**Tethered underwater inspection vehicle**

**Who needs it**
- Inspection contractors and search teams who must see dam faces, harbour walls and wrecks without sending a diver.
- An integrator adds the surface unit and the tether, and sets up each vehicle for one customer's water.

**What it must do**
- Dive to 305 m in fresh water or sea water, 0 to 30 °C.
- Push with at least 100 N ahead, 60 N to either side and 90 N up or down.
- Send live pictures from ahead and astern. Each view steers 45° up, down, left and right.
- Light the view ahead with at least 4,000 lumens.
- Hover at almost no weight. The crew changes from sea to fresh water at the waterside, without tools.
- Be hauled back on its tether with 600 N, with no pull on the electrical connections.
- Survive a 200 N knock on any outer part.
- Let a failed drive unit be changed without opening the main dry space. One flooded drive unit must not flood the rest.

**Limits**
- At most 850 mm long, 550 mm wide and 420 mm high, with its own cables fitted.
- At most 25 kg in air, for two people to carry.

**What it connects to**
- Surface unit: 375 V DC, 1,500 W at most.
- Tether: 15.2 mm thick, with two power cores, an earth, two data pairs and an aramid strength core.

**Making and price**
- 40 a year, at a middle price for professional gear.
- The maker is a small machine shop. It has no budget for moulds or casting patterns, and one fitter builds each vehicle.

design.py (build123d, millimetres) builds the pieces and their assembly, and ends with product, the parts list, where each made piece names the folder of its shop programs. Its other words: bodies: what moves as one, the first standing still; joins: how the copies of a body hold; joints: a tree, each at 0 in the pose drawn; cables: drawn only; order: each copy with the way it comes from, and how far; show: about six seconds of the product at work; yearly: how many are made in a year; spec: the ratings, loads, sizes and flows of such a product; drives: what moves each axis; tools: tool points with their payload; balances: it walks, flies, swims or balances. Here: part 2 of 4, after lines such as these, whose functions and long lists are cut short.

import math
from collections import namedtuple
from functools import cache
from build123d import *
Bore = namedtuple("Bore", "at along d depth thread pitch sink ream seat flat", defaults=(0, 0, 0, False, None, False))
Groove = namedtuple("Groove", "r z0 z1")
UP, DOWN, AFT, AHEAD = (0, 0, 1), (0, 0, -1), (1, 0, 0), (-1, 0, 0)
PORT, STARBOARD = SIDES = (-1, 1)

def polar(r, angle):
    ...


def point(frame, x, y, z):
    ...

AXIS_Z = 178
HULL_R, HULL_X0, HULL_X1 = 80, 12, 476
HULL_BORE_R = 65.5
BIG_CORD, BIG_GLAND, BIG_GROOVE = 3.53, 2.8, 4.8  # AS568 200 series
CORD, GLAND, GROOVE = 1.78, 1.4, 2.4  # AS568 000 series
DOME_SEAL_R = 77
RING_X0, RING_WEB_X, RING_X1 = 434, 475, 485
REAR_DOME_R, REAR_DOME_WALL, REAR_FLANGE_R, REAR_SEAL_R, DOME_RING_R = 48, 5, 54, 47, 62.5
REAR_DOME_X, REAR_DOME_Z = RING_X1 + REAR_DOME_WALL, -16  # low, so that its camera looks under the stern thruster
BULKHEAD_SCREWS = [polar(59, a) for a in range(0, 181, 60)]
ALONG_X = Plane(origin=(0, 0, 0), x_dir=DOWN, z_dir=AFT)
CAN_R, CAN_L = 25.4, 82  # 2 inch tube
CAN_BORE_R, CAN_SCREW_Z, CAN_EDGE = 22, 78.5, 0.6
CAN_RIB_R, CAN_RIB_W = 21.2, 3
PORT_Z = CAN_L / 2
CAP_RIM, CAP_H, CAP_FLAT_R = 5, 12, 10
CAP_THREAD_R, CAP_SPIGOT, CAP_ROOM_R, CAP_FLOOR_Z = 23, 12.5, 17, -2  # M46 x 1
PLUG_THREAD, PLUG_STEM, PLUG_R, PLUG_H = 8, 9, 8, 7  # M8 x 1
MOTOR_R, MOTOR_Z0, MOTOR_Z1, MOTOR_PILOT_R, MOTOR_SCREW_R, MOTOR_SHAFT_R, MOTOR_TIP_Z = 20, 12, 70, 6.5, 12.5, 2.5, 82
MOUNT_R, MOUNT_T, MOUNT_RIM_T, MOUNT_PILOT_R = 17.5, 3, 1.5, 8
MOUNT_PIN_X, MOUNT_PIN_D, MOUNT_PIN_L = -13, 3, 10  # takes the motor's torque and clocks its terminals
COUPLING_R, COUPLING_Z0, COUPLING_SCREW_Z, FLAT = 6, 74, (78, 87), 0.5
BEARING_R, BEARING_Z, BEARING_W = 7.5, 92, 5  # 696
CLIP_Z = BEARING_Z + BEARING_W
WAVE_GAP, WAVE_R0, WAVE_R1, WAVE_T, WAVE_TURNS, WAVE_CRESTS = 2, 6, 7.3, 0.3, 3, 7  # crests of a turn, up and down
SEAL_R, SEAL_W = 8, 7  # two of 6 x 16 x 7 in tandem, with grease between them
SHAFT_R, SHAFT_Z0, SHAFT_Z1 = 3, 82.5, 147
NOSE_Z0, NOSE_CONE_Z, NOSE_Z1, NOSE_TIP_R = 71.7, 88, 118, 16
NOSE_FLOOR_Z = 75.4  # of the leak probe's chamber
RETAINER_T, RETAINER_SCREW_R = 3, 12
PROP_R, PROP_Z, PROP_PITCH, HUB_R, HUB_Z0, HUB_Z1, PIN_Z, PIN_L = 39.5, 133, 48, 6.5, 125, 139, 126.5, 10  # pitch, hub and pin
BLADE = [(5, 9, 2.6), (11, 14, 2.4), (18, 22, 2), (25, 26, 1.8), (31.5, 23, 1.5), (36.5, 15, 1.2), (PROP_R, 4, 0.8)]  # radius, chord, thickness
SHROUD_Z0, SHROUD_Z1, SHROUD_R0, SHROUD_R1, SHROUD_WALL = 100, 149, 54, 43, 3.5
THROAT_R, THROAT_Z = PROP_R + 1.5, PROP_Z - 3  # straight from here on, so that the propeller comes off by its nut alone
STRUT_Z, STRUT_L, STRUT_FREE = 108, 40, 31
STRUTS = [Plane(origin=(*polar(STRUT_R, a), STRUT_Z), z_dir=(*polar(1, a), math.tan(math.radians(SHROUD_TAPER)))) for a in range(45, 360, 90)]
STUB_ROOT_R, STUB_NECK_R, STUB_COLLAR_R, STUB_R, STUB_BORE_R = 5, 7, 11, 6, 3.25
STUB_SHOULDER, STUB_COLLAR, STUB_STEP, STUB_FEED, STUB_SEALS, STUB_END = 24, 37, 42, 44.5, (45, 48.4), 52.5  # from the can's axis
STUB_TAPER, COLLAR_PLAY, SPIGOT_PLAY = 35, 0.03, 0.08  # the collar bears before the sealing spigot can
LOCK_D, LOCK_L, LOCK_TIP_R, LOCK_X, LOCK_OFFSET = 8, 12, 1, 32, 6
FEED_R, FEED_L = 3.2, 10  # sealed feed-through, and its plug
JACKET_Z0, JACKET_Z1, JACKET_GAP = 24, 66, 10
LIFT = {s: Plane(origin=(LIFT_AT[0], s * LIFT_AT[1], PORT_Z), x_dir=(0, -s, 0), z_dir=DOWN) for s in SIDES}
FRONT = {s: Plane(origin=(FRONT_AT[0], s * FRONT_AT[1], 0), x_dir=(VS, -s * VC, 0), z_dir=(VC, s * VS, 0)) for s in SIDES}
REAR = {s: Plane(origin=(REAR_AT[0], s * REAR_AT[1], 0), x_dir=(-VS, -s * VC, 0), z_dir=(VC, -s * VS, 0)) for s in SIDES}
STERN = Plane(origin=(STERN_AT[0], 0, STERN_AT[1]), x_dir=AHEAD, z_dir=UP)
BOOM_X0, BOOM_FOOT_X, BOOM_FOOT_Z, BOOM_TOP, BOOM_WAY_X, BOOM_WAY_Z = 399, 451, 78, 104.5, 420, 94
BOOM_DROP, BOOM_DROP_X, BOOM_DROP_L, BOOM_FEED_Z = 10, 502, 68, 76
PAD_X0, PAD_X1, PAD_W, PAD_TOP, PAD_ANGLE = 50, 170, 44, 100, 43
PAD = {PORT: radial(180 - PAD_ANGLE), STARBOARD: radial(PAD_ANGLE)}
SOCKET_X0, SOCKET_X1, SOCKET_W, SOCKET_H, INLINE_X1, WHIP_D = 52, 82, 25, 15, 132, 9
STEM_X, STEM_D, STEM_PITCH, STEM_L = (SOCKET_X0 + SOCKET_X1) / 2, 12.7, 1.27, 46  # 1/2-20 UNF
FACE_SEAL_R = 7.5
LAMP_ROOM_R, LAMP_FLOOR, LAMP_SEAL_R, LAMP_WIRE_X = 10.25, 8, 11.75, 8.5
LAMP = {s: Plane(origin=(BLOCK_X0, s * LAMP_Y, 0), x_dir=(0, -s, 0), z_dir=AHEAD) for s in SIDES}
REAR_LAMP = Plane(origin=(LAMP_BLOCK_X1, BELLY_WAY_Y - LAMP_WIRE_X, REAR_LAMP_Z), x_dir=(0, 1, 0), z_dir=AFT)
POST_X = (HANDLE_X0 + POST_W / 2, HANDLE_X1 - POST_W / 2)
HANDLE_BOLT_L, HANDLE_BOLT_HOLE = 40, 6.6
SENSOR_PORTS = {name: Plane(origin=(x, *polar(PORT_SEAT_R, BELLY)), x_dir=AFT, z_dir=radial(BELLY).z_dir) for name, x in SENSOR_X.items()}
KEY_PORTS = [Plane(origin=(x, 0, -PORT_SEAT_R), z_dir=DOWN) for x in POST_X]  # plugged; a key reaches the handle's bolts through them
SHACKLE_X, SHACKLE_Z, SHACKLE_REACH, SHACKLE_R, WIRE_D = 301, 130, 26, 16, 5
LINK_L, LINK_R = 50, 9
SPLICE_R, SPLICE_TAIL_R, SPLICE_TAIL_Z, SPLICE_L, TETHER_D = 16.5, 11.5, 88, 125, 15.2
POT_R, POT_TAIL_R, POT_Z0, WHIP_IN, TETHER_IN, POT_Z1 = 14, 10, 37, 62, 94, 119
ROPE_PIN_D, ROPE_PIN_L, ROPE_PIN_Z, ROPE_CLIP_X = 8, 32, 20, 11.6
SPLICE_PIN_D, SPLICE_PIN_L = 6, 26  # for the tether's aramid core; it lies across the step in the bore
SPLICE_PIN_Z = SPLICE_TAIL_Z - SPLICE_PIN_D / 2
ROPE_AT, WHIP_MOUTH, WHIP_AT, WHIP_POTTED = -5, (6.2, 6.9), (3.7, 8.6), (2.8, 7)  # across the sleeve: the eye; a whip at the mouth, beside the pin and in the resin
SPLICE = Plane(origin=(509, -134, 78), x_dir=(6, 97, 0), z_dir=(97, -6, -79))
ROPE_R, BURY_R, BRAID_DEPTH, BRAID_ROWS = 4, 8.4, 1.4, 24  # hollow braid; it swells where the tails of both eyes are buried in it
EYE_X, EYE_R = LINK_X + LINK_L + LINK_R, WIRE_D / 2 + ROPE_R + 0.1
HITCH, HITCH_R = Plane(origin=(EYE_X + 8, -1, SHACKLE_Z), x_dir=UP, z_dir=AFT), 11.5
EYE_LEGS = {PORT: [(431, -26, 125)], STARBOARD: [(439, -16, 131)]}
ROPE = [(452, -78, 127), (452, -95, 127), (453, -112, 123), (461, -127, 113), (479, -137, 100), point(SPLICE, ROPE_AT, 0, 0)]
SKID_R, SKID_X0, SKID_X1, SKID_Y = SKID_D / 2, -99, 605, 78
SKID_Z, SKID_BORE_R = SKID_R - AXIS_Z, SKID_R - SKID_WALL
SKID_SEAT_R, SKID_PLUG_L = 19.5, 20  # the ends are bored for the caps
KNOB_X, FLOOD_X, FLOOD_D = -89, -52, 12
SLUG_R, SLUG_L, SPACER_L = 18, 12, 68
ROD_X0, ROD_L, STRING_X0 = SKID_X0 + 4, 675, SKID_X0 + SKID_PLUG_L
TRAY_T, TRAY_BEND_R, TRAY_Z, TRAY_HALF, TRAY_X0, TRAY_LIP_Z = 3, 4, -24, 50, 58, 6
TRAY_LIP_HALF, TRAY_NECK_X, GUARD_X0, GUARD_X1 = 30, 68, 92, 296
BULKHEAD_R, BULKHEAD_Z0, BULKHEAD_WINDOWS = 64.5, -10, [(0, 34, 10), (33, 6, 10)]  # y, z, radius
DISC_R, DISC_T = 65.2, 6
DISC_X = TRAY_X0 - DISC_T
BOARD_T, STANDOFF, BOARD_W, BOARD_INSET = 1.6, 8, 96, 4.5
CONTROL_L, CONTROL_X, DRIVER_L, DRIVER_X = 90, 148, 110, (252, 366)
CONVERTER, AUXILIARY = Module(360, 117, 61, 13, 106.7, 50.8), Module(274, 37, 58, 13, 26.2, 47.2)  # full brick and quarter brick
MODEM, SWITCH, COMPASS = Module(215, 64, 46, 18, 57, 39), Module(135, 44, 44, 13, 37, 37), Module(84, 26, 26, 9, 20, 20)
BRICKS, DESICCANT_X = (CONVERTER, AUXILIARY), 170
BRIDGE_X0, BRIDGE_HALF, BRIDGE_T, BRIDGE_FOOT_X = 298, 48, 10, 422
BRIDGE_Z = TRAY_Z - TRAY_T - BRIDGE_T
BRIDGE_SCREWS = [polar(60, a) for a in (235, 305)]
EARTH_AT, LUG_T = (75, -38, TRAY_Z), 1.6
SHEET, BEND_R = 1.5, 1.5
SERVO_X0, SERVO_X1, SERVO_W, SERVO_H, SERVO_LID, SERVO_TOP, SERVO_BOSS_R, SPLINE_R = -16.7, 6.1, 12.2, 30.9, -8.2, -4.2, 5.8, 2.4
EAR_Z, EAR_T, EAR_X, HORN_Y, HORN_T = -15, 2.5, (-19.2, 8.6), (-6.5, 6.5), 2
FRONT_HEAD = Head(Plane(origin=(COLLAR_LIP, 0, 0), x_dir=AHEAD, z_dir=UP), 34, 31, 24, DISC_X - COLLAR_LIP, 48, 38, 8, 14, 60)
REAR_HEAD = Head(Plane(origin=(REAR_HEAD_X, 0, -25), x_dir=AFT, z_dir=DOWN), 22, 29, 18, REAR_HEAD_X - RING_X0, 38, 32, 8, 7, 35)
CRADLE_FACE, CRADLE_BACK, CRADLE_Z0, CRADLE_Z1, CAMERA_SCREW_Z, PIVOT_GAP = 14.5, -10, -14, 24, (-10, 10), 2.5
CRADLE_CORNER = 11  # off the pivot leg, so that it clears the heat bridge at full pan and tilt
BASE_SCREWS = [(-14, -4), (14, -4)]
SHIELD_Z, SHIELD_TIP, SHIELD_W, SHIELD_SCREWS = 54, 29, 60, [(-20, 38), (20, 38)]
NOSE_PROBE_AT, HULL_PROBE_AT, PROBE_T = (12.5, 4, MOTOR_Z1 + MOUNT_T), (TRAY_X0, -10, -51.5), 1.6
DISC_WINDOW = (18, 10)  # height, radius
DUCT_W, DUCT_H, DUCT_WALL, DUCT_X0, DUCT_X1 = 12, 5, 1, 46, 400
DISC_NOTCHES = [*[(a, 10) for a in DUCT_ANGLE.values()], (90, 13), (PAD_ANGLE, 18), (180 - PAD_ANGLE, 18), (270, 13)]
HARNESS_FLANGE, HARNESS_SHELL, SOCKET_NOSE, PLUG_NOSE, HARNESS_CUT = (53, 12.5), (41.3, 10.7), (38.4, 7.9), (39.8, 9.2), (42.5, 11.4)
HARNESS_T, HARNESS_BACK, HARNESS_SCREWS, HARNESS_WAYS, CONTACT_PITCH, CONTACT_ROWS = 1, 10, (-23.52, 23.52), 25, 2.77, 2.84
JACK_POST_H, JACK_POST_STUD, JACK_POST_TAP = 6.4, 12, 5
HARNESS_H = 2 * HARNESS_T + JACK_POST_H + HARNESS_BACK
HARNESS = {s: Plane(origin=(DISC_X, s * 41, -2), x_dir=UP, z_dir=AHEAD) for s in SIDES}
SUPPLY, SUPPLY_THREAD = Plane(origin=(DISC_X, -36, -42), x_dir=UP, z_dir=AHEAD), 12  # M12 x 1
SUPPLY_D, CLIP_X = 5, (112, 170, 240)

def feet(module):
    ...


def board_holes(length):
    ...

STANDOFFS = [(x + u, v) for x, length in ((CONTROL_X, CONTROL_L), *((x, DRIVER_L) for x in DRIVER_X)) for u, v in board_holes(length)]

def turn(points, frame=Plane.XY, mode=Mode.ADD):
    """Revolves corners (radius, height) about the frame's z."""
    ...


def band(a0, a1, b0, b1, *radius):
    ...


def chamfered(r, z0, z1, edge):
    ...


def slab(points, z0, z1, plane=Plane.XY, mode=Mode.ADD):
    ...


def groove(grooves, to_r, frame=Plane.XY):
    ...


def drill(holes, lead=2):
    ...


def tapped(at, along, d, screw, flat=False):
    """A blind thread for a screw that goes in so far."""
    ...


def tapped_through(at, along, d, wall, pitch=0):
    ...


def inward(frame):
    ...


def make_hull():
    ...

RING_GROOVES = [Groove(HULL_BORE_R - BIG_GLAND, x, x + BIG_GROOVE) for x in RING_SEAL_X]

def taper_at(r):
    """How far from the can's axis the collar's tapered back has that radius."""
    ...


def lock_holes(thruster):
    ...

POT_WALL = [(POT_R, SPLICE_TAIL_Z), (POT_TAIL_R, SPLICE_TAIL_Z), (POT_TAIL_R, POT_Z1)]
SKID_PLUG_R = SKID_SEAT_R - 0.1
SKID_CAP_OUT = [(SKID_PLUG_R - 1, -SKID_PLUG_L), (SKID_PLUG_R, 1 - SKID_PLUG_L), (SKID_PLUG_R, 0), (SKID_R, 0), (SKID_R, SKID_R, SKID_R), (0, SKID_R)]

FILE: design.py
SKID_CAP_HOLES = [tapped((SKID_PLUG_R, 0, SKID_X0 - KNOB_X), AHEAD, 5, 11.3), tapped((0, 0, -SKID_PLUG_L), UP, 6, STRING_X0 - ROD_X0)]


@cache
def make_rear_skid_cap():
    with BuildPart() as cap:
        turn([(0, -SKID_PLUG_L), *SKID_CAP_OUT])
    return cap.part


def make_front_skid_cap():
    """The ballast rod is locked in it: it is the rod's grip and stop, and the thumb screw alone frees both."""
    with BuildPart() as cap:
        add(make_rear_skid_cap())
        drill(SKID_CAP_HOLES)
    return cap.part


SLUG_OUT = chamfered(SLUG_R, 0, SLUG_L, 1)
SLUG_BORE = 6.6


def make_skid_spacer():
    return make_sleeve(SLUG_BORE / 2, SLUG_R, SPACER_L)


def make_ballast_slug():
    with BuildPart() as slug:
        turn([(SLUG_BORE / 2, 0), *SLUG_OUT, (SLUG_BORE / 2, SLUG_L)])
    return slug.part


# ================================================================ thruster
SPIGOT_R = CAN_BORE_R - 0.05
CAN_THREAD_L = 7.5
CAN_MOUTH_R, CAN_MOUTH_Z = 22.5, 76.6  # the nose's O-ring clears the screw holes
CAN_RELIEF = Groove(CAP_THREAD_R + 0.1, CAN_THREAD_L - 1.5, CAN_THREAD_L)
CAN_OUT = chamfered(CAN_R, 0, CAN_L, CAN_EDGE)
CAN_DRY = [(CAP_THREAD_R, 0), (CAP_THREAD_R, CAN_THREAD_L), (CAN_BORE_R + 0.4, CAN_THREAD_L), (CAN_BORE_R, CAN_THREAD_L + 0.9), (CAN_BORE_R, MOTOR_Z1 - CAN_RIB_W), (CAN_RIB_R, MOTOR_Z1 - CAN_RIB_W + 0.8)]
CAN_WET = [(CAN_RIB_R, MOTOR_Z1), (CAN_BORE_R, MOTOR_Z1), (CAN_BORE_R, CAN_MOUTH_Z - 1.2), (CAN_MOUTH_R, CAN_MOUTH_Z), (CAN_MOUTH_R, CAN_L)]
CAN_PORT = Bore((CAN_R, 0, PORT_Z), AHEAD, 2 * STUB_ROOT_R, 6, seat=(2 * STUB_NECK_R + 1, CAN_R - STUB_SHOULDER))  # the stub's shoulder is welded down on its spot face
CAN_HOLES = [Bore((0, s * CAN_R, CAN_SCREW_Z), (0, -s, 0), 3.2, 5) for s in SIDES]


def make_motor_can():
    with BuildPart() as can:
        turn(CAN_OUT + (CAN_DRY + CAN_WET)[::-1])
        groove([CAN_RELIEF], CAN_BORE_R)
        drill([CAN_PORT, *CAN_HOLES])
    return can.part


STUB_NECK = [(STUB_ROOT_R - 0.35, CAN_BORE_R), (STUB_ROOT_R - 0.03, CAN_BORE_R + 0.3), (STUB_ROOT_R - 0.03, STUB_SHOULDER), (STUB_NECK_R, STUB_SHOULDER), (STUB_NECK_R, taper_at(STUB_NECK_R), 1)]
STUB_RIM = [(STUB_COLLAR_R - COLLAR_PLAY, STUB_COLLAR), (STUB_COLLAR_R - COLLAR_PLAY, STUB_STEP - 0.5), (STUB_COLLAR_R - 0.5, STUB_STEP)]
STUB_SPIGOT = [(STUB_R - SPIGOT_PLAY, STUB_STEP), (STUB_R - SPIGOT_PLAY, STUB_END - 1), (STUB_R - 0.5, STUB_END)]
STUB_GROOVES = [Groove(STUB_R - GLAND, x, x + GROOVE) for x in STUB_SEALS]


def make_wire_stub():
    """The collar carries the thruster, and its taper is all that the stainless screws touch; the spigot only seals, with two O-rings in a row."""
    with BuildPart() as stub:
        turn([(STUB_BORE_R, CAN_BORE_R), *STUB_NECK, *STUB_RIM, *STUB_SPIGOT, (STUB_BORE_R, STUB_END)])
        groove(STUB_GROOVES, STUB_NECK_R)
    return stub.part


JACKET_IN_R, JACKET_OUT = MOTOR_R + 0.1, chamfered(CAN_BORE_R - 0.15, JACKET_Z0, JACKET_Z1, 0.5)


def make_motor_jacket():
    """Carries the motor's heat to the can; the leads lie in its gap."""
    with BuildPart() as jacket:
        turn([(JACKET_IN_R, JACKET_Z0), *JACKET_OUT, (JACKET_IN_R, JACKET_Z1)])
        slab(band(0, CAN_R, -JACKET_GAP / 2, JACKET_GAP / 2), JACKET_Z0, JACKET_Z1, mode=Mode.SUBTRACT)
    return jacket.part


CAP_OUT = [(CAP_FLAT_R, -CAP_H), (CAN_R, -CAP_RIM, 2), (CAN_R, 0), (CAP_THREAD_R, 0), (CAP_THREAD_R, CAN_RELIEF.z0 - 0.6), (CAP_THREAD_R - 0.6, CAN_RELIEF.z0), (SPIGOT_R, CAN_RELIEF.z0), (SPIGOT_R, CAP_SPIGOT - 0.5), (SPIGOT_R - 0.3, CAP_SPIGOT)]
CAP_IN = [(PLUG_THREAD / 2, -CAP_H), (PLUG_THREAD / 2, CAP_FLOOR_Z), (CAP_ROOM_R, CAP_FLOOR_Z), (CAP_ROOM_R, CAP_SPIGOT - 2), (CAP_ROOM_R + 2, CAP_SPIGOT)]
CAP_GROOVES = [Groove(CAN_BORE_R - GLAND, CAN_THREAD_L + 1, CAN_THREAD_L + 1 + GROOVE), Groove(CAP_THREAD_R - 0.8, 0, 1.5)]


def make_motor_cap():
    with BuildPart() as cap:
        turn(CAP_OUT + CAP_IN[::-1])
        groove(CAP_GROOVES, CAN_R)
    return cap.part


MOUNT_Z = MOTOR_Z1 + MOUNT_T
NOSE_OUT = [(SPIGOT_R - 0.3, NOSE_Z0), (SPIGOT_R, NOSE_Z0 + 0.6), (SPIGOT_R, CAN_MOUTH_Z - 0.8), (CAN_MOUTH_R - 0.05, CAN_MOUTH_Z + 0.2), (CAN_MOUTH_R - 0.05, CAN_L),
            (CAN_R, CAN_L), (CAN_R, NOSE_CONE_Z, 10), (NOSE_TIP_R, NOSE_Z1)]
NOSE_DRY = [(MOUNT_R + 1.9, NOSE_Z0), (MOUNT_R + 0.3, NOSE_Z0 + 1.6), (MOUNT_R + 0.3, NOSE_FLOOR_Z), (MOUNT_PILOT_R + 0.5, NOSE_FLOOR_Z), (MOUNT_PILOT_R, NOSE_FLOOR_Z + 0.5), (MOUNT_PILOT_R, BEARING_Z + 0.4),
            (BEARING_R + 0.3, BEARING_Z + 0.4), (BEARING_R, BEARING_Z + 0.7), (BEARING_R, CLIP_Z + WAVE_GAP), (6, CLIP_Z + WAVE_GAP), (6, CLIP_Z + 3), (4, CLIP_Z + 3)]
NOSE_WET = [(4, NOSE_Z1 - 2 * SEAL_W), (SEAL_R, NOSE_Z1 - 2 * SEAL_W), (SEAL_R, NOSE_Z1 - 1), (SEAL_R + 0.4, NOSE_Z1)]
NOSE_GROOVE = Groove(CAN_BORE_R - GLAND, 73, 73 + GROOVE)
RETAINER_SCREWS = [(0, s * RETAINER_SCREW_R) for s in SIDES]
NOSE_HOLES = [*[tapped((0, s * (CAN_MOUTH_R - 0.05), CAN_SCREW_Z), (0, -s, 0), 3, 7.1) for s in SIDES], *[tapped((x, y, NOSE_Z1), DOWN, 3, 7) for x, y in RETAINER_SCREWS],
              *[tapped(point(strut, 0, 0, -STRUT_FREE), inward(strut), 3, STRUT_L - STRUT_FREE) for strut in STRUTS], Bore((MOUNT_PIN_X, 0, NOSE_FLOOR_Z), UP, MOUNT_PIN_D + 0.1, 5.5)]


def make_motor_nose():
    with BuildPart() as nose:
        turn(NOSE_OUT + (NOSE_DRY + NOSE_WET)[::-1])
        groove([NOSE_GROOVE], CAN_R)
        drill(NOSE_HOLES)
    return nose.part


MOUNT_OUT = [(CAN_BORE_R - 0.2, MOTOR_Z1), (CAN_BORE_R - 0.2, MOTOR_Z1 + MOUNT_RIM_T), (MOUNT_R, MOTOR_Z1 + MOUNT_RIM_T), (MOUNT_R, MOUNT_Z),
             (MOUNT_PILOT_R - 0.02, MOUNT_Z), (MOUNT_PILOT_R - 0.02, BEARING_Z - 0.4), (MOUNT_PILOT_R - 0.42, BEARING_Z)]
MOTOR_SCREWS = [(0, s * MOTOR_SCREW_R, MOUNT_Z) for s in SIDES]
MOUNT_HOLES = [*[Bore(at, DOWN, 3.4, MOUNT_T + 1, sink=6.72) for at in MOTOR_SCREWS], Bore((MOUNT_PIN_X, 0, MOUNT_Z), DOWN, MOUNT_PIN_D, MOUNT_T + 2, ream=True),
               Bore((MOUNT_PILOT_R, 0, COUPLING_SCREW_Z[0] - 1), AHEAD, 6, 3),  # for the key, and lets a leak out to the probe
               Bore((18.5, 0, MOTOR_Z1), UP, 5, MOUNT_T + 1)]  # for the probe's lead


def make_motor_mount():
    """Pinned to the nose against turning; the wave washer holds bearing and mount against the can's rib."""
    with BuildPart() as flange:
        turn([(MOTOR_PILOT_R, MOTOR_Z1), *MOUNT_OUT, (MOTOR_PILOT_R, BEARING_Z)])
        drill(MOUNT_HOLES)
    return flange.part


COUPLING_OUT = [(COUPLING_R, COUPLING_Z0), (COUPLING_R, BEARING_Z - 1.7), (4.3, BEARING_Z)]
COUPLING_BORES = [Bore((0, 0, BEARING_Z), DOWN, 2 * MOTOR_SHAFT_R, 21, ream=True), Bore((0, 0, BEARING_Z), DOWN, 2 * SHAFT_R, 10.7, ream=True)]
COUPLING_HOLES = [Bore((COUPLING_R, 0, z), AHEAD, 3, 6, 5) for z in COUPLING_SCREW_Z]


def make_coupling():
    with BuildPart() as sleeve:
        turn([(0, COUPLING_Z0), *COUPLING_OUT, (0, BEARING_Z)])
        drill(COUPLING_BORES + COUPLING_HOLES)
    return sleeve.part


SHAFT_STEP_Z = HUB_Z1 - 2
SHAFT_OUT = [(SHAFT_R - 0.4, SHAFT_Z0), (SHAFT_R, SHAFT_Z0 + 0.4), (SHAFT_R, SHAFT_STEP_Z - 1), (2.5, SHAFT_STEP_Z), (2.5, SHAFT_Z1 - 0.6), (1.9, SHAFT_Z1)]
SHAFT_GROOVES = [Groove(2.5, CLIP_Z, CLIP_Z + 0.75), Groove(1.95, SHAFT_STEP_Z, SHAFT_STEP_Z + 1.5)]
SHAFT_FLAT = (COUPLING_SCREW_Z[1] - 2.5, COUPLING_SCREW_Z[1] + 2.5)
SHAFT_HOLES = [Bore((SHAFT_R, 0, PIN_Z), AHEAD, 2, 8, ream=True)]


def make_propeller_shaft():
    with BuildPart() as shaft:
        turn([(0, SHAFT_Z0), *SHAFT_OUT, (0, SHAFT_Z1)])
        groove(SHAFT_GROOVES, COUPLING_R)
        slab(band(SHAFT_R - FLAT, COUPLING_R, -SHAFT_R, SHAFT_R), *SHAFT_FLAT, mode=Mode.SUBTRACT)
        drill(SHAFT_HOLES)
    return shaft.part


def make_seal_retainer():
    with BuildPart() as plate:
        with BuildSketch():
            Circle(NOSE_TIP_R)
            Circle(SHAFT_R + 1, mode=Mode.SUBTRACT)
            with Locations(*RETAINER_SCREWS):
                Circle(1.7, mode=Mode.SUBTRACT)
        extrude(amount=RETAINER_T)
    return plate.part


SHROUD_OUT = [(SHROUD_R0, SHROUD_Z0, 1.2), (SHROUD_R1, SHROUD_Z1)]
SHROUD_IN = [(SHROUD_R0 - SHROUD_WALL, SHROUD_Z0, 1.5), (THROAT_R, THROAT_Z, 20), (THROAT_R, SHROUD_Z1)]
SHROUD_HOLES = [Bore(tuple(strut.origin), inward(strut), 3.2, 6, sink=6.3) for strut in STRUTS]


def make_shroud():
    with BuildPart() as shroud:
        turn(SHROUD_OUT + SHROUD_IN[::-1])
        drill(SHROUD_HOLES)
    return shroud.part


# ================================================================ tray and camera heads
def channel(a0, a1, floor, tip0, tip1, t=SHEET, r=BEND_R):
    """Section of a bent U by its outside: from a0 to a1, with its back at floor and its legs up to their tips."""
    way = math.copysign(t, tip0 - floor)
    return [(a0, tip0), (a0, floor, r + t), (a1, floor, r + t), (a1, tip1), (a1 - t, tip1), (a1 - t, floor + way, r), (a0 + t, floor + way, r), (a0 + t, tip0)]


def angle(a0, a1, floor, tip):
    """Section of a bent L by its outside: the leg at a0 reaches to tip."""
    way = math.copysign(SHEET, tip - floor)
    return [(a0, tip), (a0, floor, BEND_R + SHEET), (a1, floor), (a1, floor + way), (a0 + SHEET, floor + way, BEND_R), (a0 + SHEET, tip)]


TRAY_HOLES = [*[tapped_through((x, y, TRAY_Z), DOWN, 3, TRAY_T) for x, y in STANDOFFS], *[tapped_through((TRAY_X0, y, z), AFT, 3, TRAY_T) for y, z in BASE_SCREWS],
              *[tapped_through((RING_X0, y, z), AHEAD, 3, TRAY_T) for y, z in BASE_SCREWS], *[Bore((RING_X0, y, z), AHEAD, 3.4, TRAY_T + 1) for y, z in BULKHEAD_SCREWS],
              *[Bore((x, y, TRAY_Z), DOWN, 3.4, TRAY_T + 1) for module in (*BRICKS, MODEM, SWITCH, COMPASS) for x, y in feet(module)], Bore(EARTH_AT, DOWN, 4.5, TRAY_T + 1)]


def make_tray():
    with BuildPart() as tray:
        slab(channel(TRAY_X0, RING_X0, TRAY_Z - TRAY_T, TRAY_LIP_Z, BULKHEAD_Z0, TRAY_T, TRAY_BEND_R), -TRAY_HALF, TRAY_HALF, Plane.XZ)
        with BuildSketch(Plane.YZ.offset(RING_X0 - TRAY_T)):
            Circle(BULKHEAD_R)
            with Locations((0, BULKHEAD_Z0)):
                Rectangle(3 * BULKHEAD_R, BULKHEAD_R, align=(Align.CENTER, Align.MAX), mode=Mode.SUBTRACT)
            for y, z, r in BULKHEAD_WINDOWS:
                with Locations((y, z)):
                    Circle(r, mode=Mode.SUBTRACT)
        extrude(amount=TRAY_T)
        for s in SIDES:
            slab(band(DISC_X, TRAY_NECK_X, s * TRAY_LIP_HALF, s * HULL_R, 2), -HULL_R, HULL_R, mode=Mode.SUBTRACT)
        drill(TRAY_HOLES)
    return tray.part


BRIDGE_PLAN = band(BRIDGE_X0, RING_X0, -BRIDGE_HALF, BRIDGE_HALF)
BRIDGE_HOLES = [*[Bore((x, y, BRIDGE_Z), UP, 3.4, BRIDGE_T + 1) for x, y in feet(CONVERTER)], *[Bore((RING_X0, y, z), AHEAD, 4.8, RING_X0 - BRIDGE_FOOT_X + 1) for y, z in BRIDGE_SCREWS],
                *[Bore((x, y, BRIDGE_Z), UP, 4.5, BRIDGE_T + 1) for x, y in STANDOFFS if x > BRIDGE_X0]]


def make_heat_bridge():
    """Leads the converter's heat to the rear ring; both joints have heat paste."""
    with BuildPart() as bridge:
        slab(BRIDGE_PLAN, -HULL_R, BRIDGE_Z + BRIDGE_T)
        slab(band(BRIDGE_X0, BRIDGE_FOOT_X, -BRIDGE_HALF, BRIDGE_HALF), -HULL_R, BRIDGE_Z, mode=Mode.SUBTRACT)
        turn(band(0, BULKHEAD_R, HULL_X0, HULL_X1), ALONG_X, Mode.INTERSECT)
        drill(BRIDGE_HOLES)
    return bridge.part


DISC_HOLES = [*[Bore((0, y, z), AFT, 3.4, DISC_T + 1) for y, z in BASE_SCREWS], *[tapped_through((0, y, z), AFT, 3, DISC_T) for y, z in SHIELD_SCREWS],
              tapped_through((DISC_T, *HULL_PROBE_AT[1:]), AHEAD, 2, DISC_T), tapped_through((0, SUPPLY.origin.Y, SUPPLY.origin.Z), AFT, SUPPLY_THREAD, DISC_T, 1),
              *[Bore((0, *point(HARNESS[s], x, 0, 0)[1:]), AFT, 3.1, DISC_T + 1) for s in SIDES for x in HARNESS_SCREWS]]


def make_tray_disc():
    with BuildPart() as disc:
        with BuildSketch(Plane.YZ):
            Circle(DISC_R)
            with Locations((0, DISC_WINDOW[0])):
                Circle(DISC_WINDOW[1], mode=Mode.SUBTRACT)
            for a, r in DISC_NOTCHES:
                with Locations(polar(DISC_R, a)):
                    Circle(r, mode=Mode.SUBTRACT)
            with Locations(*[(HARNESS[s].origin.Y, HARNESS[s].origin.Z) for s in SIDES]):
                RectangleRounded(*HARNESS_CUT, 2, rotation=90, mode=Mode.SUBTRACT)
        extrude(amount=DISC_T)
        drill(DISC_HOLES)
    return disc.part


SERVO_CUT = band(SERVO_X0 - 0.25, SERVO_X1 + 0.25, -SERVO_W / 2 - 0.25, SERVO_W / 2 + 0.25)


def pan_servo(head):
    return Plane(origin=(0, 0, -head.floor - SHEET))


def tilt_servo(head):
    return Plane(origin=(0, head.half, 0), x_dir=DOWN, z_dir=(0, 1, 0))


def ear_holes(servo):
    return [Bore(point(servo, x, 0, EAR_Z), inward(servo), 2.2, 2) for x in EAR_X]


def base_holes(head):
    return [*ear_holes(pan_servo(head)), *[Bore((-head.back, y, (z - head.frame.origin.Z) * head.frame.z_dir.Z), AFT, 3.4, 2) for y, z in BASE_SCREWS]]


def base_section(head):
    return -head.back, 12, EAR_Z - head.floor - 2 * SHEET, base_holes(head)[-1].at[2] + 6


def camera_base(head):
    with BuildPart() as base:
        slab(angle(*base_section(head)), -head.base_w / 2, head.base_w / 2, Plane.XZ)
        slab(SERVO_CUT, -SERVO_H, 0, pan_servo(head), Mode.SUBTRACT)
        drill(base_holes(head))
    return base.part


BUSH_R, PIVOT_R = 2.75, 2


def bush_hole(head):
    return Bore((0, -head.half - SHEET, 0), (0, 1, 0), 2 * BUSH_R, 4, ream=True)


CHEEK = [(-FRONT_HEAD.strip / 2, -23), (28, -23, 12), (46, -6, 14), (42, 30, 14), (-FRONT_HEAD.strip / 2, 30, 8)]  # keeps the lamps' glare off the front lens


def camera_yoke(head):
    with BuildPart() as yoke:
        half = head.strip / 2
        slab(channel(-head.half - SHEET, head.half + SHEET, -head.floor - SHEET, half, half), -half, half, Plane.YZ)
        fillet(yoke.edges().filter_by(Axis.Y).group_by(Axis.Z)[-1], half - 2)
        if head is FRONT_HEAD:
            for y in (-head.half - SHEET, head.half):
                slab(CHEEK, y, y + SHEET, Plane.XZ)
        drill([bush_hole(head), *[Bore(point(servo, 0, y, SHEET), inward(servo), 2.4, 2) for servo in (pan_servo(head), tilt_servo(head)) for y in HORN_Y]])
    return yoke.part


def cradle_holes(head):
    return [*ear_holes(tilt_servo(head)), Bore((0, PIVOT_GAP - head.half, 0), (0, 1, 0), 3.1, 2), *[Bore((CRADLE_FACE, 0, z), AHEAD, 2.4, 2) for z in CAMERA_SCREW_Z]]


def camera_cradle(head):
    with BuildPart() as cradle:
        slab([(x, y, *r) for y, x, *r in channel(PIVOT_GAP - head.half, head.half + EAR_Z, CRADLE_FACE, CRADLE_BACK, CRADLE_BACK)], CRADLE_Z0, CRADLE_Z1)
        chamfer(cradle.edges().filter_by(Axis.Y).group_by(Axis.Z)[-1].group_by(Axis.X)[0].sort_by(Axis.Y)[0], CRADLE_CORNER)
        slab(SERVO_CUT, EAR_Z - 2 * SHEET, 0, tilt_servo(head), Mode.SUBTRACT)
        drill(cradle_holes(head))
    return cradle.part


def make_front_base():
    return camera_base(FRONT_HEAD)


def make_rear_base():
    return camera_base(REAR_HEAD)


def make_front_yoke():
    return camera_yoke(FRONT_HEAD)


def make_rear_yoke():
    return camera_yoke(REAR_HEAD)


def make_front_cradle():
    return camera_cradle(FRONT_HEAD)


def make_rear_cradle():
    return camera_cradle(REAR_HEAD)


SHIELD_SECTION = (-FRONT_HEAD.back, SHIELD_TIP, SHIELD_Z + SHEET, 32)


def make_glare_shield():
    with BuildPart() as shield:
        slab(angle(*SHIELD_SECTION), -SHIELD_W / 2, SHIELD_W / 2, Plane.XZ)
        fillet(shield.edges().filter_by(Axis.Z).group_by(Axis.X)[-1], 12)
        drill([Bore((-FRONT_HEAD.back, y, z), AFT, 3.4, 2) for y, z in SHIELD_SCREWS])
    return shield.part


def board(length):
    with BuildPart() as bare:
        with BuildSketch():
            Rectangle(length, BOARD_W)
            with Locations(*board_holes(length)):
                Circle(1.6, mode=Mode.SUBTRACT)
        extrude(amount=BOARD_T)
    return bare.part


def make_control_board():
    return board(CONTROL_L)


def make_driver_board():
    return board(DRIVER_L)


# ================================================================ bought parts
HEADS = {("ISO7045", 2): (4, 1.6), ("ISO7045", 3): (5.6, 2.4), ("ISO7380", 3): (5.7, 1.65), ("ISO7380", 4): (7.6, 2.2), ("ISO7380", 5): (9.5, 2.75), ("ISO7380", 6): (10.5, 3.3),
         ("ISO4762", 4): (7, 4), ("ISO4762", 5): (8.5, 5), ("ISO7046", 3): (6.3, 0), ("ISO10642", 3): (6.72, 0), ("ISO10642", 4): (8.96, 0), ("ISO4026", 3): (3, 0)}


def hexagon(flats):
    return [polar(flats / math.sqrt(3), a) for a in range(0, 360, 60)]


@cache
def make_screw(kind, d, length):
    (across, high), r = HEADS[kind, d], d / 2
    rim = across / 2
    cone = [(r, r - rim), (rim, 0)]
    head = {"ISO10642": cone, "ISO7046": cone, "ISO4026": [(r, 0)], "ISO4762": [(r, 0), (rim, 0), (rim, high, 0.4)]}.get(kind, [(r, 0), (rim, 0), (rim, high, 0.8 * min(high, rim - 1))])
    with BuildPart() as screw:
        turn([(0, -length), (0.76 * r, -length), (r, 0.24 * r - length), *head, (0, high)])
        with BuildSketch(Plane.XY.offset(high)):
            if kind in ("ISO7045", "ISO7046"):
                Rectangle(d, d / 5)
                Rectangle(d / 5, d)
            else:
                RegularPolygon(d * (0.25 if kind == "ISO4026" else 0.33), 6, major_radius=False)
        extrude(amount=-0.39 * d, mode=Mode.SUBTRACT)
    return screw.part


def make_cone_screw():  # ISO 4027
    with BuildPart() as screw:
        r = LOCK_D / 2
        turn([(0, -LOCK_L), (LOCK_TIP_R, -LOCK_L), (r, r - LOCK_TIP_R - LOCK_L), (r, 0), (0, 0)])
        slab(hexagon(r), -5, 0, mode=Mode.SUBTRACT)
    return screw.part


def make_nut(d, flats, high, collar=0):
    with BuildPart() as nut:
        slab(hexagon(flats), 0, high)
        if collar:
            turn([(0, high), (flats / 2 - 0.25, high), (flats / 2 - 0.8, high + collar), (0, high + collar)])
        Hole(d / 2)
    return nut.part


KNURLED_H = 13.8

def make_knurled_nut():  # DIN 466 M6
    with BuildPart() as nut:
        turn([(3, 0), (6, 0), (6, 7.8), *chamfered(12, 7.8, KNURLED_H, 0.5), (3, KNURLED_H)])
    return nut.part


def make_sleeve(r0, r1, length):
    with BuildPart() as sleeve:
        turn(band(r0, r1, 0, length))
    return sleeve.part


@cache
def make_o_ring(inner_r, cord=CORD):
    with BuildPart() as ring:
        Torus(inner_r + cord / 2, cord / 2)
    return ring.part


def make_e_clip(size, outside):  # DIN 6799
    with BuildPart() as clip:
        turn(band(size / 2, outside / 2, 0, 0.7))
        slab(band(0, outside, -0.41 * size, 0.41 * size), 0, 0.7, mode=Mode.SUBTRACT)
    return clip.part


def make_shaft_seal():
    with BuildPart() as seal:
        turn([(SHAFT_R + 0.5, 0), (SEAL_R, 0), (SEAL_R, SEAL_W), (SEAL_R - 1.5, SEAL_W), (SEAL_R - 1.5, 2), (SHAFT_R + 1.5, 2), (SHAFT_R + 1.5, 6), (SHAFT_R, 6), (SHAFT_R, 4.5)])
    return seal.part


TERMINAL_X, TERMINAL_Y = 8, 6


def make_motor():
    with BuildPart() as case:
        turn([(0, MOTOR_Z0), (MOTOR_R - 5, MOTOR_Z0), (MOTOR_R, MOTOR_Z0 + 5), (MOTOR_R, MOTOR_Z1), (MOTOR_PILOT_R - 0.02, MOTOR_Z1), (MOTOR_PILOT_R - 0.02, MOTOR_Z1 + 3), (MOTOR_SHAFT_R + 0.02, MOTOR_Z1 + 3),
              (MOTOR_SHAFT_R + 0.02, MOTOR_Z1 - 7), (14.5, MOTOR_Z1 - 7), (14.5, MOTOR_Z0 + 8), (MOTOR_SHAFT_R + 0.02, MOTOR_Z0 + 8), (MOTOR_SHAFT_R + 0.02, MOTOR_Z0 + 2), (0, MOTOR_Z0 + 2)])
        with Locations(*[(TERMINAL_X, s * TERMINAL_Y, MOTOR_Z0 - 2) for s in SIDES]):
            Box(2.8, 0.5, 4)
        with Locations(*[(0, s * MOTOR_SCREW_R, MOTOR_Z1) for s in SIDES]):
            Hole(1.5, 6)
    return case.part


def make_motor_rotor():
    with BuildPart() as rotor:
        turn(band(0, MOTOR_SHAFT_R, MOTOR_Z0 + 2.5, MOTOR_TIP_Z))
        turn(band(0, 14, MOTOR_Z0 + 8.5, MOTOR_Z1 - 7.5))
        slab(band(MOTOR_SHAFT_R - FLAT, SHAFT_R, -SHAFT_R, SHAFT_R), COUPLING_Z0 + 1, MOTOR_TIP_Z, mode=Mode.SUBTRACT)
    return rotor.part


def make_wave_washer():
    """Flat wire coiled on edge, crest on crest; drawn 0.2 into its seat."""
    rise, steps = (WAVE_GAP + 0.25) / WAVE_TURNS, 4
    crests = [n // WAVE_CRESTS * rise + n % 2 * (rise - WAVE_T - 0.05) for n in range(WAVE_TURNS * WAVE_CRESTS)]
    heights = [a + (b - a) * math.sin(math.pi / 2 * k / steps) ** 2 for a, b in zip(crests, crests[1:]) for k in range(steps)] + crests[-1:]
    with BuildLine() as rims:
        for r in (WAVE_R0, WAVE_R1):
            Spline([(*polar(r, 360 * n / (steps * WAVE_CRESTS)), z) for n, z in enumerate(heights)])
    with BuildPart() as washer:
        add(Solid.extrude(Face.make_surface_from_curves(*rims.edges()), (0, 0, WAVE_T)))
    return washer.part


def make_propeller(hand):
    with BuildPart() as blade:
        for r, chord, thick in BLADE:
            with BuildSketch(Plane(origin=(0, r, PROP_Z), x_dir=AHEAD, z_dir=(0, 1, 0))):
                Ellipse(chord / 2, thick / 2, rotation=hand * math.degrees(math.atan2(PROP_PITCH, 2 * math.pi * r)))
        loft()
    with BuildPart() as propeller:
        turn([(0, HUB_Z0), (HUB_R, HUB_Z0), (HUB_R, HUB_Z1, 1), (0, HUB_Z1)])
        with PolarLocations(0, 2):
            add(blade.part)
        turn(band(0, SHAFT_R + 0.03, HUB_Z0, HUB_Z1), mode=Mode.SUBTRACT)
        slab(band(-PIN_L / 2 - 0.2, PIN_L / 2 + 0.2, -1.03, 1.03), HUB_Z0, PIN_Z + 1, mode=Mode.SUBTRACT)
    return propeller.part


PLUG_SEAL_R = STUB_R - GLAND


def make_port_fitting(tip=0):
    """Plug or sensor with an M8 x 1 stem and an O-ring under its head."""
    with BuildPart() as plug:
        turn([(0, -PLUG_STEM), (PLUG_THREAD / 2, -PLUG_STEM), (PLUG_THREAD / 2, 0), (PLUG_R, 0), (PLUG_R, PLUG_H, 1.5), (0, PLUG_H)])
        with BuildSketch(Plane.XY.offset(2)):
            Circle(PLUG_R + 2)
            RegularPolygon(7.5, 6, major_radius=False, mode=Mode.SUBTRACT)
        extrude(amount=PLUG_H, mode=Mode.SUBTRACT)
        groove([Groove(PLUG_SEAL_R, 0, GLAND)], PLUG_SEAL_R + GROOVE)
        if tip:
            turn(band(0, 3, PLUG_H, PLUG_H + tip))
    return plug.part


def make_block(length, width, height, corner=0.5):
    with BuildPart() as block:
        slab(band(-length / 2, length / 2, -width / 2, width / 2, corner), 0, height)
    return block.part


def make_leak_probe():
    with BuildPart() as probe:
        slab(band(-3, 3, -11, 3, 1), 0, PROBE_T)
        Hole(1.1)
    return probe.part


def make_reflector():
    with BuildPart() as cone:
        turn([(5, 0), (6, 0), (LAMP_ROOM_R - 0.1, 6.5), (LAMP_ROOM_R - 0.1, 7.2), (LAMP_ROOM_R - 0.7, 7.2)])
    return cone.part


CONTACT_Z = PAD_TOP + SOCKET_H / 2
# Pins as (y, z, radius); the last is the guide pin. Neither plug fits the other's pins, or its own upside down
POWER_PINS = [*[(y, CONTACT_Z - 1.5, 2) for y in (-7, 0, 7)], (3.5, CONTACT_Z + 4, 1.25)]
DATA_PINS = [*[(y, CONTACT_Z - 1.5, 1.5) for y in (-7.5, -2.5, 2.5, 7.5)], (-5, CONTACT_Z + 4, 1.25)]


def pins(pattern, length, mode):
    with BuildSketch(Plane.YZ.offset(SOCKET_X1)) as face:
        for y, z, r in pattern:
            with Locations((y, z)):
                Circle(r)
    extrude(face.sketch, amount=length, mode=mode)


def make_bulkhead_connector(pattern):
    with BuildPart() as socket:
        slab([(SOCKET_X0, -SOCKET_W / 2, 6), (SOCKET_X1, -SOCKET_W / 2), (SOCKET_X1, SOCKET_W / 2), (SOCKET_X0, SOCKET_W / 2, 6)], PAD_TOP, PAD_TOP + SOCKET_H)
        fillet(socket.edges().group_by(Axis.Z)[-1].sort_by(Axis.X)[:-1], 3)
        stem = Plane(origin=(STEM_X, 0, PAD_TOP))
        turn(band(0, STEM_D / 2, -STEM_L, 0), stem)
        groove([Groove(FACE_SEAL_R, 0, GLAND)], FACE_SEAL_R + GROOVE, stem)
        pins(pattern, 14, Mode.ADD)
    return socket.part


def make_inline_connector(pattern):
    with BuildPart() as plug:
        slab([(SOCKET_X1, -SOCKET_W / 2), (INLINE_X1 - 19, -SOCKET_W / 2, 12), (INLINE_X1 - 10, -7, 4), (INLINE_X1 - 10, 7, 4), (INLINE_X1 - 19, SOCKET_W / 2, 12), (SOCKET_X1, SOCKET_W / 2)], PAD_TOP + 0.5, PAD_TOP + SOCKET_H)
        fillet(plug.edges().group_by(Axis.Z)[-1].sort_by(Axis.X)[1:], 3)
        turn([(0, INLINE_X1 - 15), (6.5, INLINE_X1 - 15), (5.5, INLINE_X1), (0, INLINE_X1)], Plane(origin=(0, 0, CONTACT_Z), x_dir=DOWN, z_dir=AFT))
        pins(pattern, 15, Mode.SUBTRACT)
    return plug.part


FEED_PINS = [(0.6, -1.5, 0.6), (0.6, 1.5, 0.6), (-1.6, -0.9, 0.4), (-1.6, 0.9, 0.4)]  # two for the motor, two for the leak probe


def make_feed_through():
    with BuildPart() as body:
        turn(band(0, FEED_R, -FEED_L, 0))
        for x, y, r in FEED_PINS:
            turn(band(0, r, 0, 5), Plane(origin=(x, y, 0)))
    return body.part


def make_thruster_plug():
    with BuildPart() as plug:
        turn([(0, 0), *chamfered(FEED_R - 0.2, 0, FEED_L, 0.4), (0, FEED_L)])
        for x, y, r in FEED_PINS:
            turn(band(0, r, 0, 5.5), Plane(origin=(x, y, 0)), Mode.SUBTRACT)
    return plug.part


def d_shell(length, width, r=2.5):
    """A D with its ends at 10 degrees, that long over its rounded corners."""
    wide = length / 2 + r * (math.tan(math.radians(50)) - 1)
    narrow = wide - width * math.tan(math.radians(10))
    return [(-wide, -width / 2, r), (wide, -width / 2, r), (narrow, width / 2, r), (-narrow, width / 2, r)]


def harness_flange(z):
    with BuildSketch(Plane.XY.offset(z)) as flange:
        RectangleRounded(*HARNESS_FLANGE, 1)
        with Locations(*[(x, 0) for x in HARNESS_SCREWS]):
            Circle(1.55, mode=Mode.SUBTRACT)
    return flange.sketch


def make_harness_socket():
    with BuildPart() as socket:
        extrude(harness_flange(0), amount=HARNESS_T)
        slab(d_shell(*HARNESS_SHELL), -HARNESS_BACK, 0)
        slab(d_shell(*SOCKET_NOSE), HARNESS_T, HARNESS_T + JACK_POST_H - 0.2)
    return socket.part


def make_harness_plug():
    face = HARNESS_T + JACK_POST_H
    with BuildPart() as plug:
        extrude(harness_flange(face), amount=HARNESS_T)
        slab(d_shell(*HARNESS_SHELL), face + HARNESS_T, HARNESS_H)
        slab(d_shell(*PLUG_NOSE, 3.2), HARNESS_T + 0.5, face)
        slab(d_shell(*SOCKET_NOSE), HARNESS_T, face, mode=Mode.SUBTRACT)
    return plug.part


def make_supply_socket():
    with BuildPart() as socket:
        turn(band(0, SUPPLY_THREAD / 2, -HARNESS_BACK, 0))
        slab(hexagon(14), 0, 2)
        turn(band(0, 4.5, 2, 8))
        slab(band(3.5, 5, -5, 5), 2, 8, mode=Mode.SUBTRACT)
    return socket.part


def make_supply_plug():
    with BuildPart() as plug:
        turn([(4.5, 2), (7, 2), (7, HARNESS_H, 2), (0, HARNESS_H), (0, 8.5), (4.5, 8.5)])
        slab(band(3.5, 5, -3, 3), 2, 8.5)
    return plug.part


def make_duct():
    with BuildPart() as duct:
        slab(channel(-DUCT_W / 2, DUCT_W / 2, HULL_BORE_R - DUCT_H, HULL_R, HULL_R, DUCT_WALL, 0.5), DUCT_X0, DUCT_X1, Plane.YZ)
        turn(band(0, HULL_BORE_R, HULL_X0, HULL_X1), ALONG_X, Mode.INTERSECT)
    return duct.part


def make_edge_guard():
    """The tray's edge lies along x, with the sheet toward -y."""
    half = (GUARD_X1 - GUARD_X0) / 2
    with BuildPart() as strip:
        slab(band(-3, 1, -TRAY_T / 2 - 1, TRAY_T / 2 + 1, 0.9), -half, half, Plane.YZ)
        slab(band(-4, 0, -TRAY_T / 2, TRAY_T / 2), -half, half, Plane.YZ, Mode.SUBTRACT)
    return strip.part


def make_cable_clip():
    r = SUPPLY_D / 2
    with BuildPart() as clip:
        slab(band(-6, 6, -5, 5, 1), r, r + 1)
        turn(band(0, r + 0.8, -3, 3), ALONG_X)
        turn(band(0, r + 0.05, -6, 6), ALONG_X, Mode.SUBTRACT)
    return clip.part


def make_shackle():
    with BuildPart() as bow:
        with BuildLine():
            Line((3, -SHACKLE_R), (SHACKLE_REACH, -SHACKLE_R))
            ThreePointArc((SHACKLE_REACH, -SHACKLE_R), (SHACKLE_REACH + SHACKLE_R, 0), (SHACKLE_REACH, SHACKLE_R))
            Line((SHACKLE_REACH, SHACKLE_R), (3, SHACKLE_R))
        with BuildSketch(Plane(origin=(3, -SHACKLE_R, 0), z_dir=AFT)):
            Circle(WIRE_D / 2)
        sweep()
        for s in SIDES:
            turn([(WIRE_D / 2, SHACKLE_R - 3), (6.5, SHACKLE_R - 3, 2), (6.5, SHACKLE_R + 3, 2), (WIRE_D / 2, SHACKLE_R + 3)], Plane(origin=(0, 0, 0), x_dir=AHEAD, z_dir=(0, s, 0)))
    return bow.part


def make_shackle_pin():
    with BuildPart() as pin:
        turn([(0, -2 * SHACKLE_R - 6), (WIRE_D / 2, -2 * SHACKLE_R - 6), (WIRE_D / 2, 0), (5, 0), (5, 2.5, 1), (0, 2.5)])
        slab(band(-4.5, 4.5, 1, 11, 4), -1.5, 1.5, Plane.XZ)
    return pin.part


def make_quick_link():
    with BuildPart() as link:
        with BuildLine(Plane.XZ):
            Line((0, LINK_R), (LINK_L, LINK_R))
            ThreePointArc((LINK_L, LINK_R), (LINK_L + LINK_R, 0), (LINK_L, -LINK_R))
            Line((LINK_L, -LINK_R), (0, -LINK_R))
            ThreePointArc((0, -LINK_R), (-LINK_R, 0), (0, LINK_R))
        with BuildSketch(Plane(origin=(0, 0, LINK_R), z_dir=AFT)):
            Circle(WIRE_D / 2)
        sweep()
        slab(hexagon(9), 10, 35, Plane(origin=(0, 0, LINK_R), z_dir=AFT))
    return link.part


@cache
def rope_path():
    return Edge.make_spline([Vector(p) for p in ROPE], [Vector(0, -1, 0), SPLICE.z_dir])


def frame_on(path, share):
    way = path.tangent_at(share)
    return Plane(origin=path.position_at(share), x_dir=Vector(UP).cross(way), z_dir=way)


@cache
def eye_leg(s):
    throat = frame_on(rope_path(), 0)
    return Edge.make_spline([Vector(p) for p in ((EYE_X, s * EYE_R, SHACKLE_Z), *EYE_LEGS[s], point(throat, s * (ROPE_R + 0.1), 0, -1))], [Vector(AFT), throat.z_dir])


def make_strain_rope():
    """A long eye, hitched to the quick link, and a short one round the rope pin, each with a locked splice."""
    bight = ROPE_PIN_D / 2 + ROPE_R
    pin_legs = [Edge.make_spline([Vector(point(SPLICE, ROPE_AT, s * bight, ROPE_PIN_Z)), Vector(point(SPLICE, ROPE_AT, s * (ROPE_R + 0.1), 1))], [-SPLICE.z_dir] * 2) for s in SIDES]
    eyes = (([eye_leg(s) for s in SIDES], (EYE_X - EYE_R, 0, SHACKLE_Z)), (pin_legs, point(SPLICE, ROPE_AT, 0, ROPE_PIN_Z + bight)))
    with BuildPart() as rope:
        for k in range(BRAID_ROWS + 1):
            depth = BRAID_DEPTH * math.sin(math.pi * k / BRAID_ROWS) ** 4
            rim = [polar(BURY_R - depth * ((n + k) % 2), 30 * n) for n in range(13)]
            with BuildSketch(frame_on(rope_path(), k / BRAID_ROWS)):
                with BuildLine():
                    for n in range(0, 12, 2):
                        ThreePointArc(rim[n:n + 3])
                make_face()
        loft()
        for (one, other), crown in eyes:
            tails = [Edge.make_line(leg @ 1, leg @ 1 + 1.5 * (leg % 1)) for leg in (one, other)]
            with BuildSketch(frame_on(tails[0], 1)):
                Circle(ROPE_R)
            sweep(path=Wire([tails[0], one, Edge.make_three_point_arc(one @ 0, crown, other @ 0), other, tails[1]]))
        turn([(0, -ROPE_R), *[(HITCH_R, s * ROPE_R, ROPE_R - 0.2) for s in SIDES], (0, ROPE_R)], HITCH)  # the hitch's turn, drawn tight round both legs
    return rope.part


def make_splice_potting():  # the joints and the aramid hitch in it are not drawn
    with BuildPart() as resin:
        turn([(0, POT_Z0), (POT_R, POT_Z0), *POT_WALL, (TETHER_D / 2, POT_Z1), (TETHER_D / 2, TETHER_IN), (0, TETHER_IN)])
        for s in SIDES:
            turn(band(0, WHIP_D / 2, POT_Z0, WHIP_IN), Plane(origin=(WHIP_POTTED[0], s * WHIP_POTTED[1], 0)), Mode.SUBTRACT)
        turn(band(0, SPLICE_PIN_D / 2 + 0.03, -SPLICE_PIN_L / 2, SPLICE_PIN_L / 2), Plane(origin=(0, 0, SPLICE_PIN_Z), z_dir=AFT), Mode.SUBTRACT)
    return resin.part


def make_thumb_screw():
    with BuildPart() as screw:
        turn([(0, -16), (2.5, -16), (2.5, 0), (4, 0), (4, 3), (7.5, 3, 1), (7.5, 8, 1.5), (0, 8)])
        slab(band(-8, 8, -0.6, 0.6), 6.5, 8, mode=Mode.SUBTRACT)
    return screw.part


def make_earth_lug():
    with BuildPart() as lug:
        slab([(-4, -4, 3.9), (7, -4, 1), (7, 4, 1), (-4, 4, 3.9)], 0, LUG_T)
        Hole(2.15)
        turn(band(1.3, 2.1, 7, 14), Plane(origin=(0, 0, 2.1), x_dir=UP, z_dir=AFT))
    return lug.part


def make_pillar(flats, high, stud, tap):
    with BuildPart() as post:
        slab(hexagon(flats), 0, high)
        turn(band(0, 1.5, -stud, 0))
        turn(band(0, 1.5, high - tap, high), mode=Mode.SUBTRACT)
    return post.part


def make_module(module):
    """A brick on its base plate, or a board with its parts on four pillars; z = 0 lies on the tray."""
    half, spots = (module.length / 2, module.width / 2), [(x - module.x, y) for x, y in feet(module)]
    with BuildPart() as unit:
        if module in BRICKS:
            slab(band(-half[0], half[0], -half[1], half[1], 2), 0, module.height)
        else:
            with BuildSketch():
                with Locations(*spots):
                    Circle(2.75)
            extrude(amount=4)
            slab(band(-half[0], half[0], -half[1], half[1], 2), 4, 4 + BOARD_T)
            slab(band(7 - half[0], half[0] - 7, 2 - half[1], half[1] - 2), 4 + BOARD_T, module.height)
        with Locations(*spots):
            Hole(1.5)
    return unit.part


def make_servo():
    with BuildPart() as case:
        slab(band(SERVO_X0, SERVO_X1, -SERVO_W / 2, SERVO_W / 2, 1), -SERVO_H, SERVO_LID)
        turn(band(0, SERVO_BOSS_R, SERVO_LID, SERVO_TOP))
        slab(band(EAR_X[0] - 2.2, EAR_X[1] + 2.2, -SERVO_W / 2, SERVO_W / 2, 1), EAR_Z, EAR_Z + EAR_T)
        with Locations(*[(x, 0) for x in EAR_X]):
            Hole(1.05)
        turn(band(0, SPLINE_R + 0.02, SERVO_TOP - 6, 0), mode=Mode.SUBTRACT)
    return case.part


def make_servo_horn():
    with BuildPart() as horn:
        with BuildSketch():
            SlotOverall(18, 7, rotation=90)
            with Locations(*[(0, y) for y in HORN_Y]):
                Circle(1, mode=Mode.SUBTRACT)
        extrude(amount=-HORN_T)
        turn(band(0, SPLINE_R, SERVO_TOP - 6, -HORN_T))
    return horn.part


def make_camera(head):
    with BuildPart() as camera:
        half, face = head.camera / 2, CRADLE_FACE + head.camera_t
        slab(band(-half, half, -half, half, 3), CRADLE_FACE, face, Plane.YZ)
        turn([(0, face), (head.lens_r + 1, face), (head.lens_r + 1, face + 4), (head.lens_r - 1, face + 4), (head.lens_r - 1, head.lens_tip - 6), (head.lens_r, head.lens_tip - 6),
              (head.lens_r, head.lens_tip), (head.lens_r - 2, head.lens_tip), (head.lens_r - 3, head.lens_tip - 1), (0, head.lens_tip - 1)], ALONG_X)
        with Locations(*[Plane(origin=(CRADLE_FACE, 0, z), z_dir=AHEAD) for z in CAMERA_SCREW_Z]):
            Hole(1, 4)
    return camera.part


def make_pivot_bush():
    with BuildPart() as bush:
        turn([(PIVOT_R + 0.03, -3.25), (BUSH_R, -3.25), (BUSH_R, 0), (4.75, 0), (4.75, 0.75), (PIVOT_R + 0.03, 0.75)])
    return bush.part


def make_pivot_screw():
    with BuildPart() as screw:
        turn([(0, -7), (1.5, -7), (1.5, 0), (PIVOT_R, 0), (PIVOT_R, 6), (3.5, 6), (3.5, 9), (0, 9)])
        slab(hexagon(2), 7.5, 9, mode=Mode.SUBTRACT)
    return screw.part


# ================================================================ assembly
HULL = Pos(0, 0, AXIS_Z)
THRUSTERS = {"port vertical": LIFT[PORT], "starboard vertical": LIFT[STARBOARD], "port front": FRONT[PORT], "starboard front": FRONT[STARBOARD],
             "port rear": REAR[PORT], "starboard rear": REAR[STARBOARD], "stern vertical": STERN}
CAMERA_HEADS = {"Front": FRONT_HEAD, "Rear": REAR_HEAD}
SCREWS = {"Ring screw": ("ISO4762", 5, 20), "Dome screw": ("ISO7380", 3, 16), "Boom screw": ("ISO4762", 4, 30), "Pad screw": ("ISO7046", 3, 30), "Lamp screw": ("ISO7045", 3, 30), "Float bolt": ("ISO4762", 4, 55),
          "Float screw": ("ISO4762", 4, 25), "Leg screw": ("ISO10642", 4, 25), "Skid screw": ("ISO7380", 5, 12), "Can screw": ("ISO7045", 3, 10),
          "Retainer screw": ("ISO7380", 3, 10), "Motor screw": ("ISO10642", 3, 8), "Coupling set screw": ("ISO4026", 3, 3), "Strut screw": ("ISO7046", 3, STRUT_L),
          "Handle bolt": ("ISO7380", 6, HANDLE_BOLT_L), "Arm screw": ("ISO4762", 4, 50), "Jack screw": ("ISO7380", 3, 5),
          "Bulkhead screw": ("ISO7380", 3, 10), "Disc screw": ("ISO7380", 3, 12), "Bracket screw": ("ISO7380", 3, 8), "Module screw": ("ISO7380", 3, 8), "Board screw": ("ISO7380", 3, 6),
          "Bridge screw": ("ISO7380", 4, 20), "Converter screw": ("ISO7380", 3, 20), "Earth screw": ("ISO7380", 4, 12),
          "Servo screw": ("ISO7045", 2, 6), "Horn screw": ("ISO7045", 2, 4), "Cradle screw": ("ISO7045", 2, 5), "Probe screw": ("ISO7045", 2, 6)}
O_RINGS = {"Front dome O-ring": (DOME_SEAL_R, BIG_CORD), "Rear ring O-ring": (RING_GROOVES[0].r, BIG_CORD), "Rear dome O-ring": (REAR_SEAL_R, CORD), "Boom O-ring": (FACE_SEAL_R, CORD), "Handle O-ring": (FACE_SEAL_R, CORD),
           "Connector O-ring": (FACE_SEAL_R, CORD), "Lamp O-ring": (LAMP_SEAL_R, CORD), "Can O-ring": (NOSE_GROOVE.r, CORD), "Stub O-ring": (PLUG_SEAL_R, CORD), "Plug O-ring": (PLUG_SEAL_R, CORD)}


def facing(at, way, x_dir=None):
    return Plane(origin=at, x_dir=x_dir, z_dir=way).location


def copies(piece, frames, places=(Location(),)):
    """The piece at each of the places in each of the frames."""
    return [frame * place * piece for frame in frames for place in places]


if __name__ == "__main__":
    screw = {name: make_screw(*size) for name, size in SCREWS.items()}
    o_ring = {name: make_o_ring(*size) for name, size in O_RINGS.items()}
    hull = [HULL]
    pods = [HULL * frame.location for frame in THRUSTERS.values()]
    pads = [HULL * PAD[s].location for s in SIDES]
    lamps = [HULL * lamp.location for lamp in (*LAMP.values(), REAR_LAMP)]
    skids = [HULL * Pos(0, s * SKID_Y, SKID_Z) for s in SIDES]
    front, rear = heads = [HULL * head.frame.location for head in CAMERA_HEADS.values()]
    servos = [HULL * head.frame.location * servo(head).location for head in CAMERA_HEADS.values() for servo in (pan_servo, tilt_servo)]
    pivots = [HULL * head.frame.location * facing((0, -head.half, 0), (0, -1, 0)) for head in CAMERA_HEADS.values()]
    ports = {name: HULL * port.location for name, port in SENSOR_PORTS.items()}
    plugs = [*[pod * facing((0, 0, -CAP_H), DOWN) for pod in pods], *[HULL * port.location for port in KEY_PORTS]]
    locks = [HULL * facing(hole.at, -Vector(hole.along)) for frame in THRUSTERS.values() for hole in lock_holes(frame)]
    feeds = [*[pod * facing((STUB_FEED, 0, PORT_Z), AFT, UP) for pod in pods], HULL * Pos(BOOM_WAY_X, 0, BOOM_FEED_Z)]
    harness = [HULL * HARNESS[s].location for s in SIDES]
    posts = [HULL * Pos(x, 0, 0) for x in POST_X]
    stern = HULL * Pos(0, 0, REAR_DOME_Z)
    probes = [*[pod * Pos(NOSE_PROBE_AT) for pod in pods], HULL * facing(HULL_PROBE_AT, AFT, (0, 1, 0))]
    under = {module: HULL * facing((module.x, 0, BRIDGE_Z if module is CONVERTER else TRAY_Z - TRAY_T), DOWN, AFT) for module in (*BRICKS, MODEM, SWITCH)}
    module_screws = [*[Pos(x, y, TRAY_Z) for module in (AUXILIARY, MODEM, SWITCH) for x, y in feet(module)], *[facing((x, y, TRAY_Z - TRAY_T), DOWN) for x, y in feet(COMPASS)]]
    bracket_screws = [*[facing((DISC_X - SHEET, y, z), AHEAD) for y, z in SHIELD_SCREWS], *[facing((RING_X0 + SHEET, y, z), AFT) for y, z in BASE_SCREWS]]
    assembly = Compound(children=[
        HULL * make_hull(),  # Hull-1
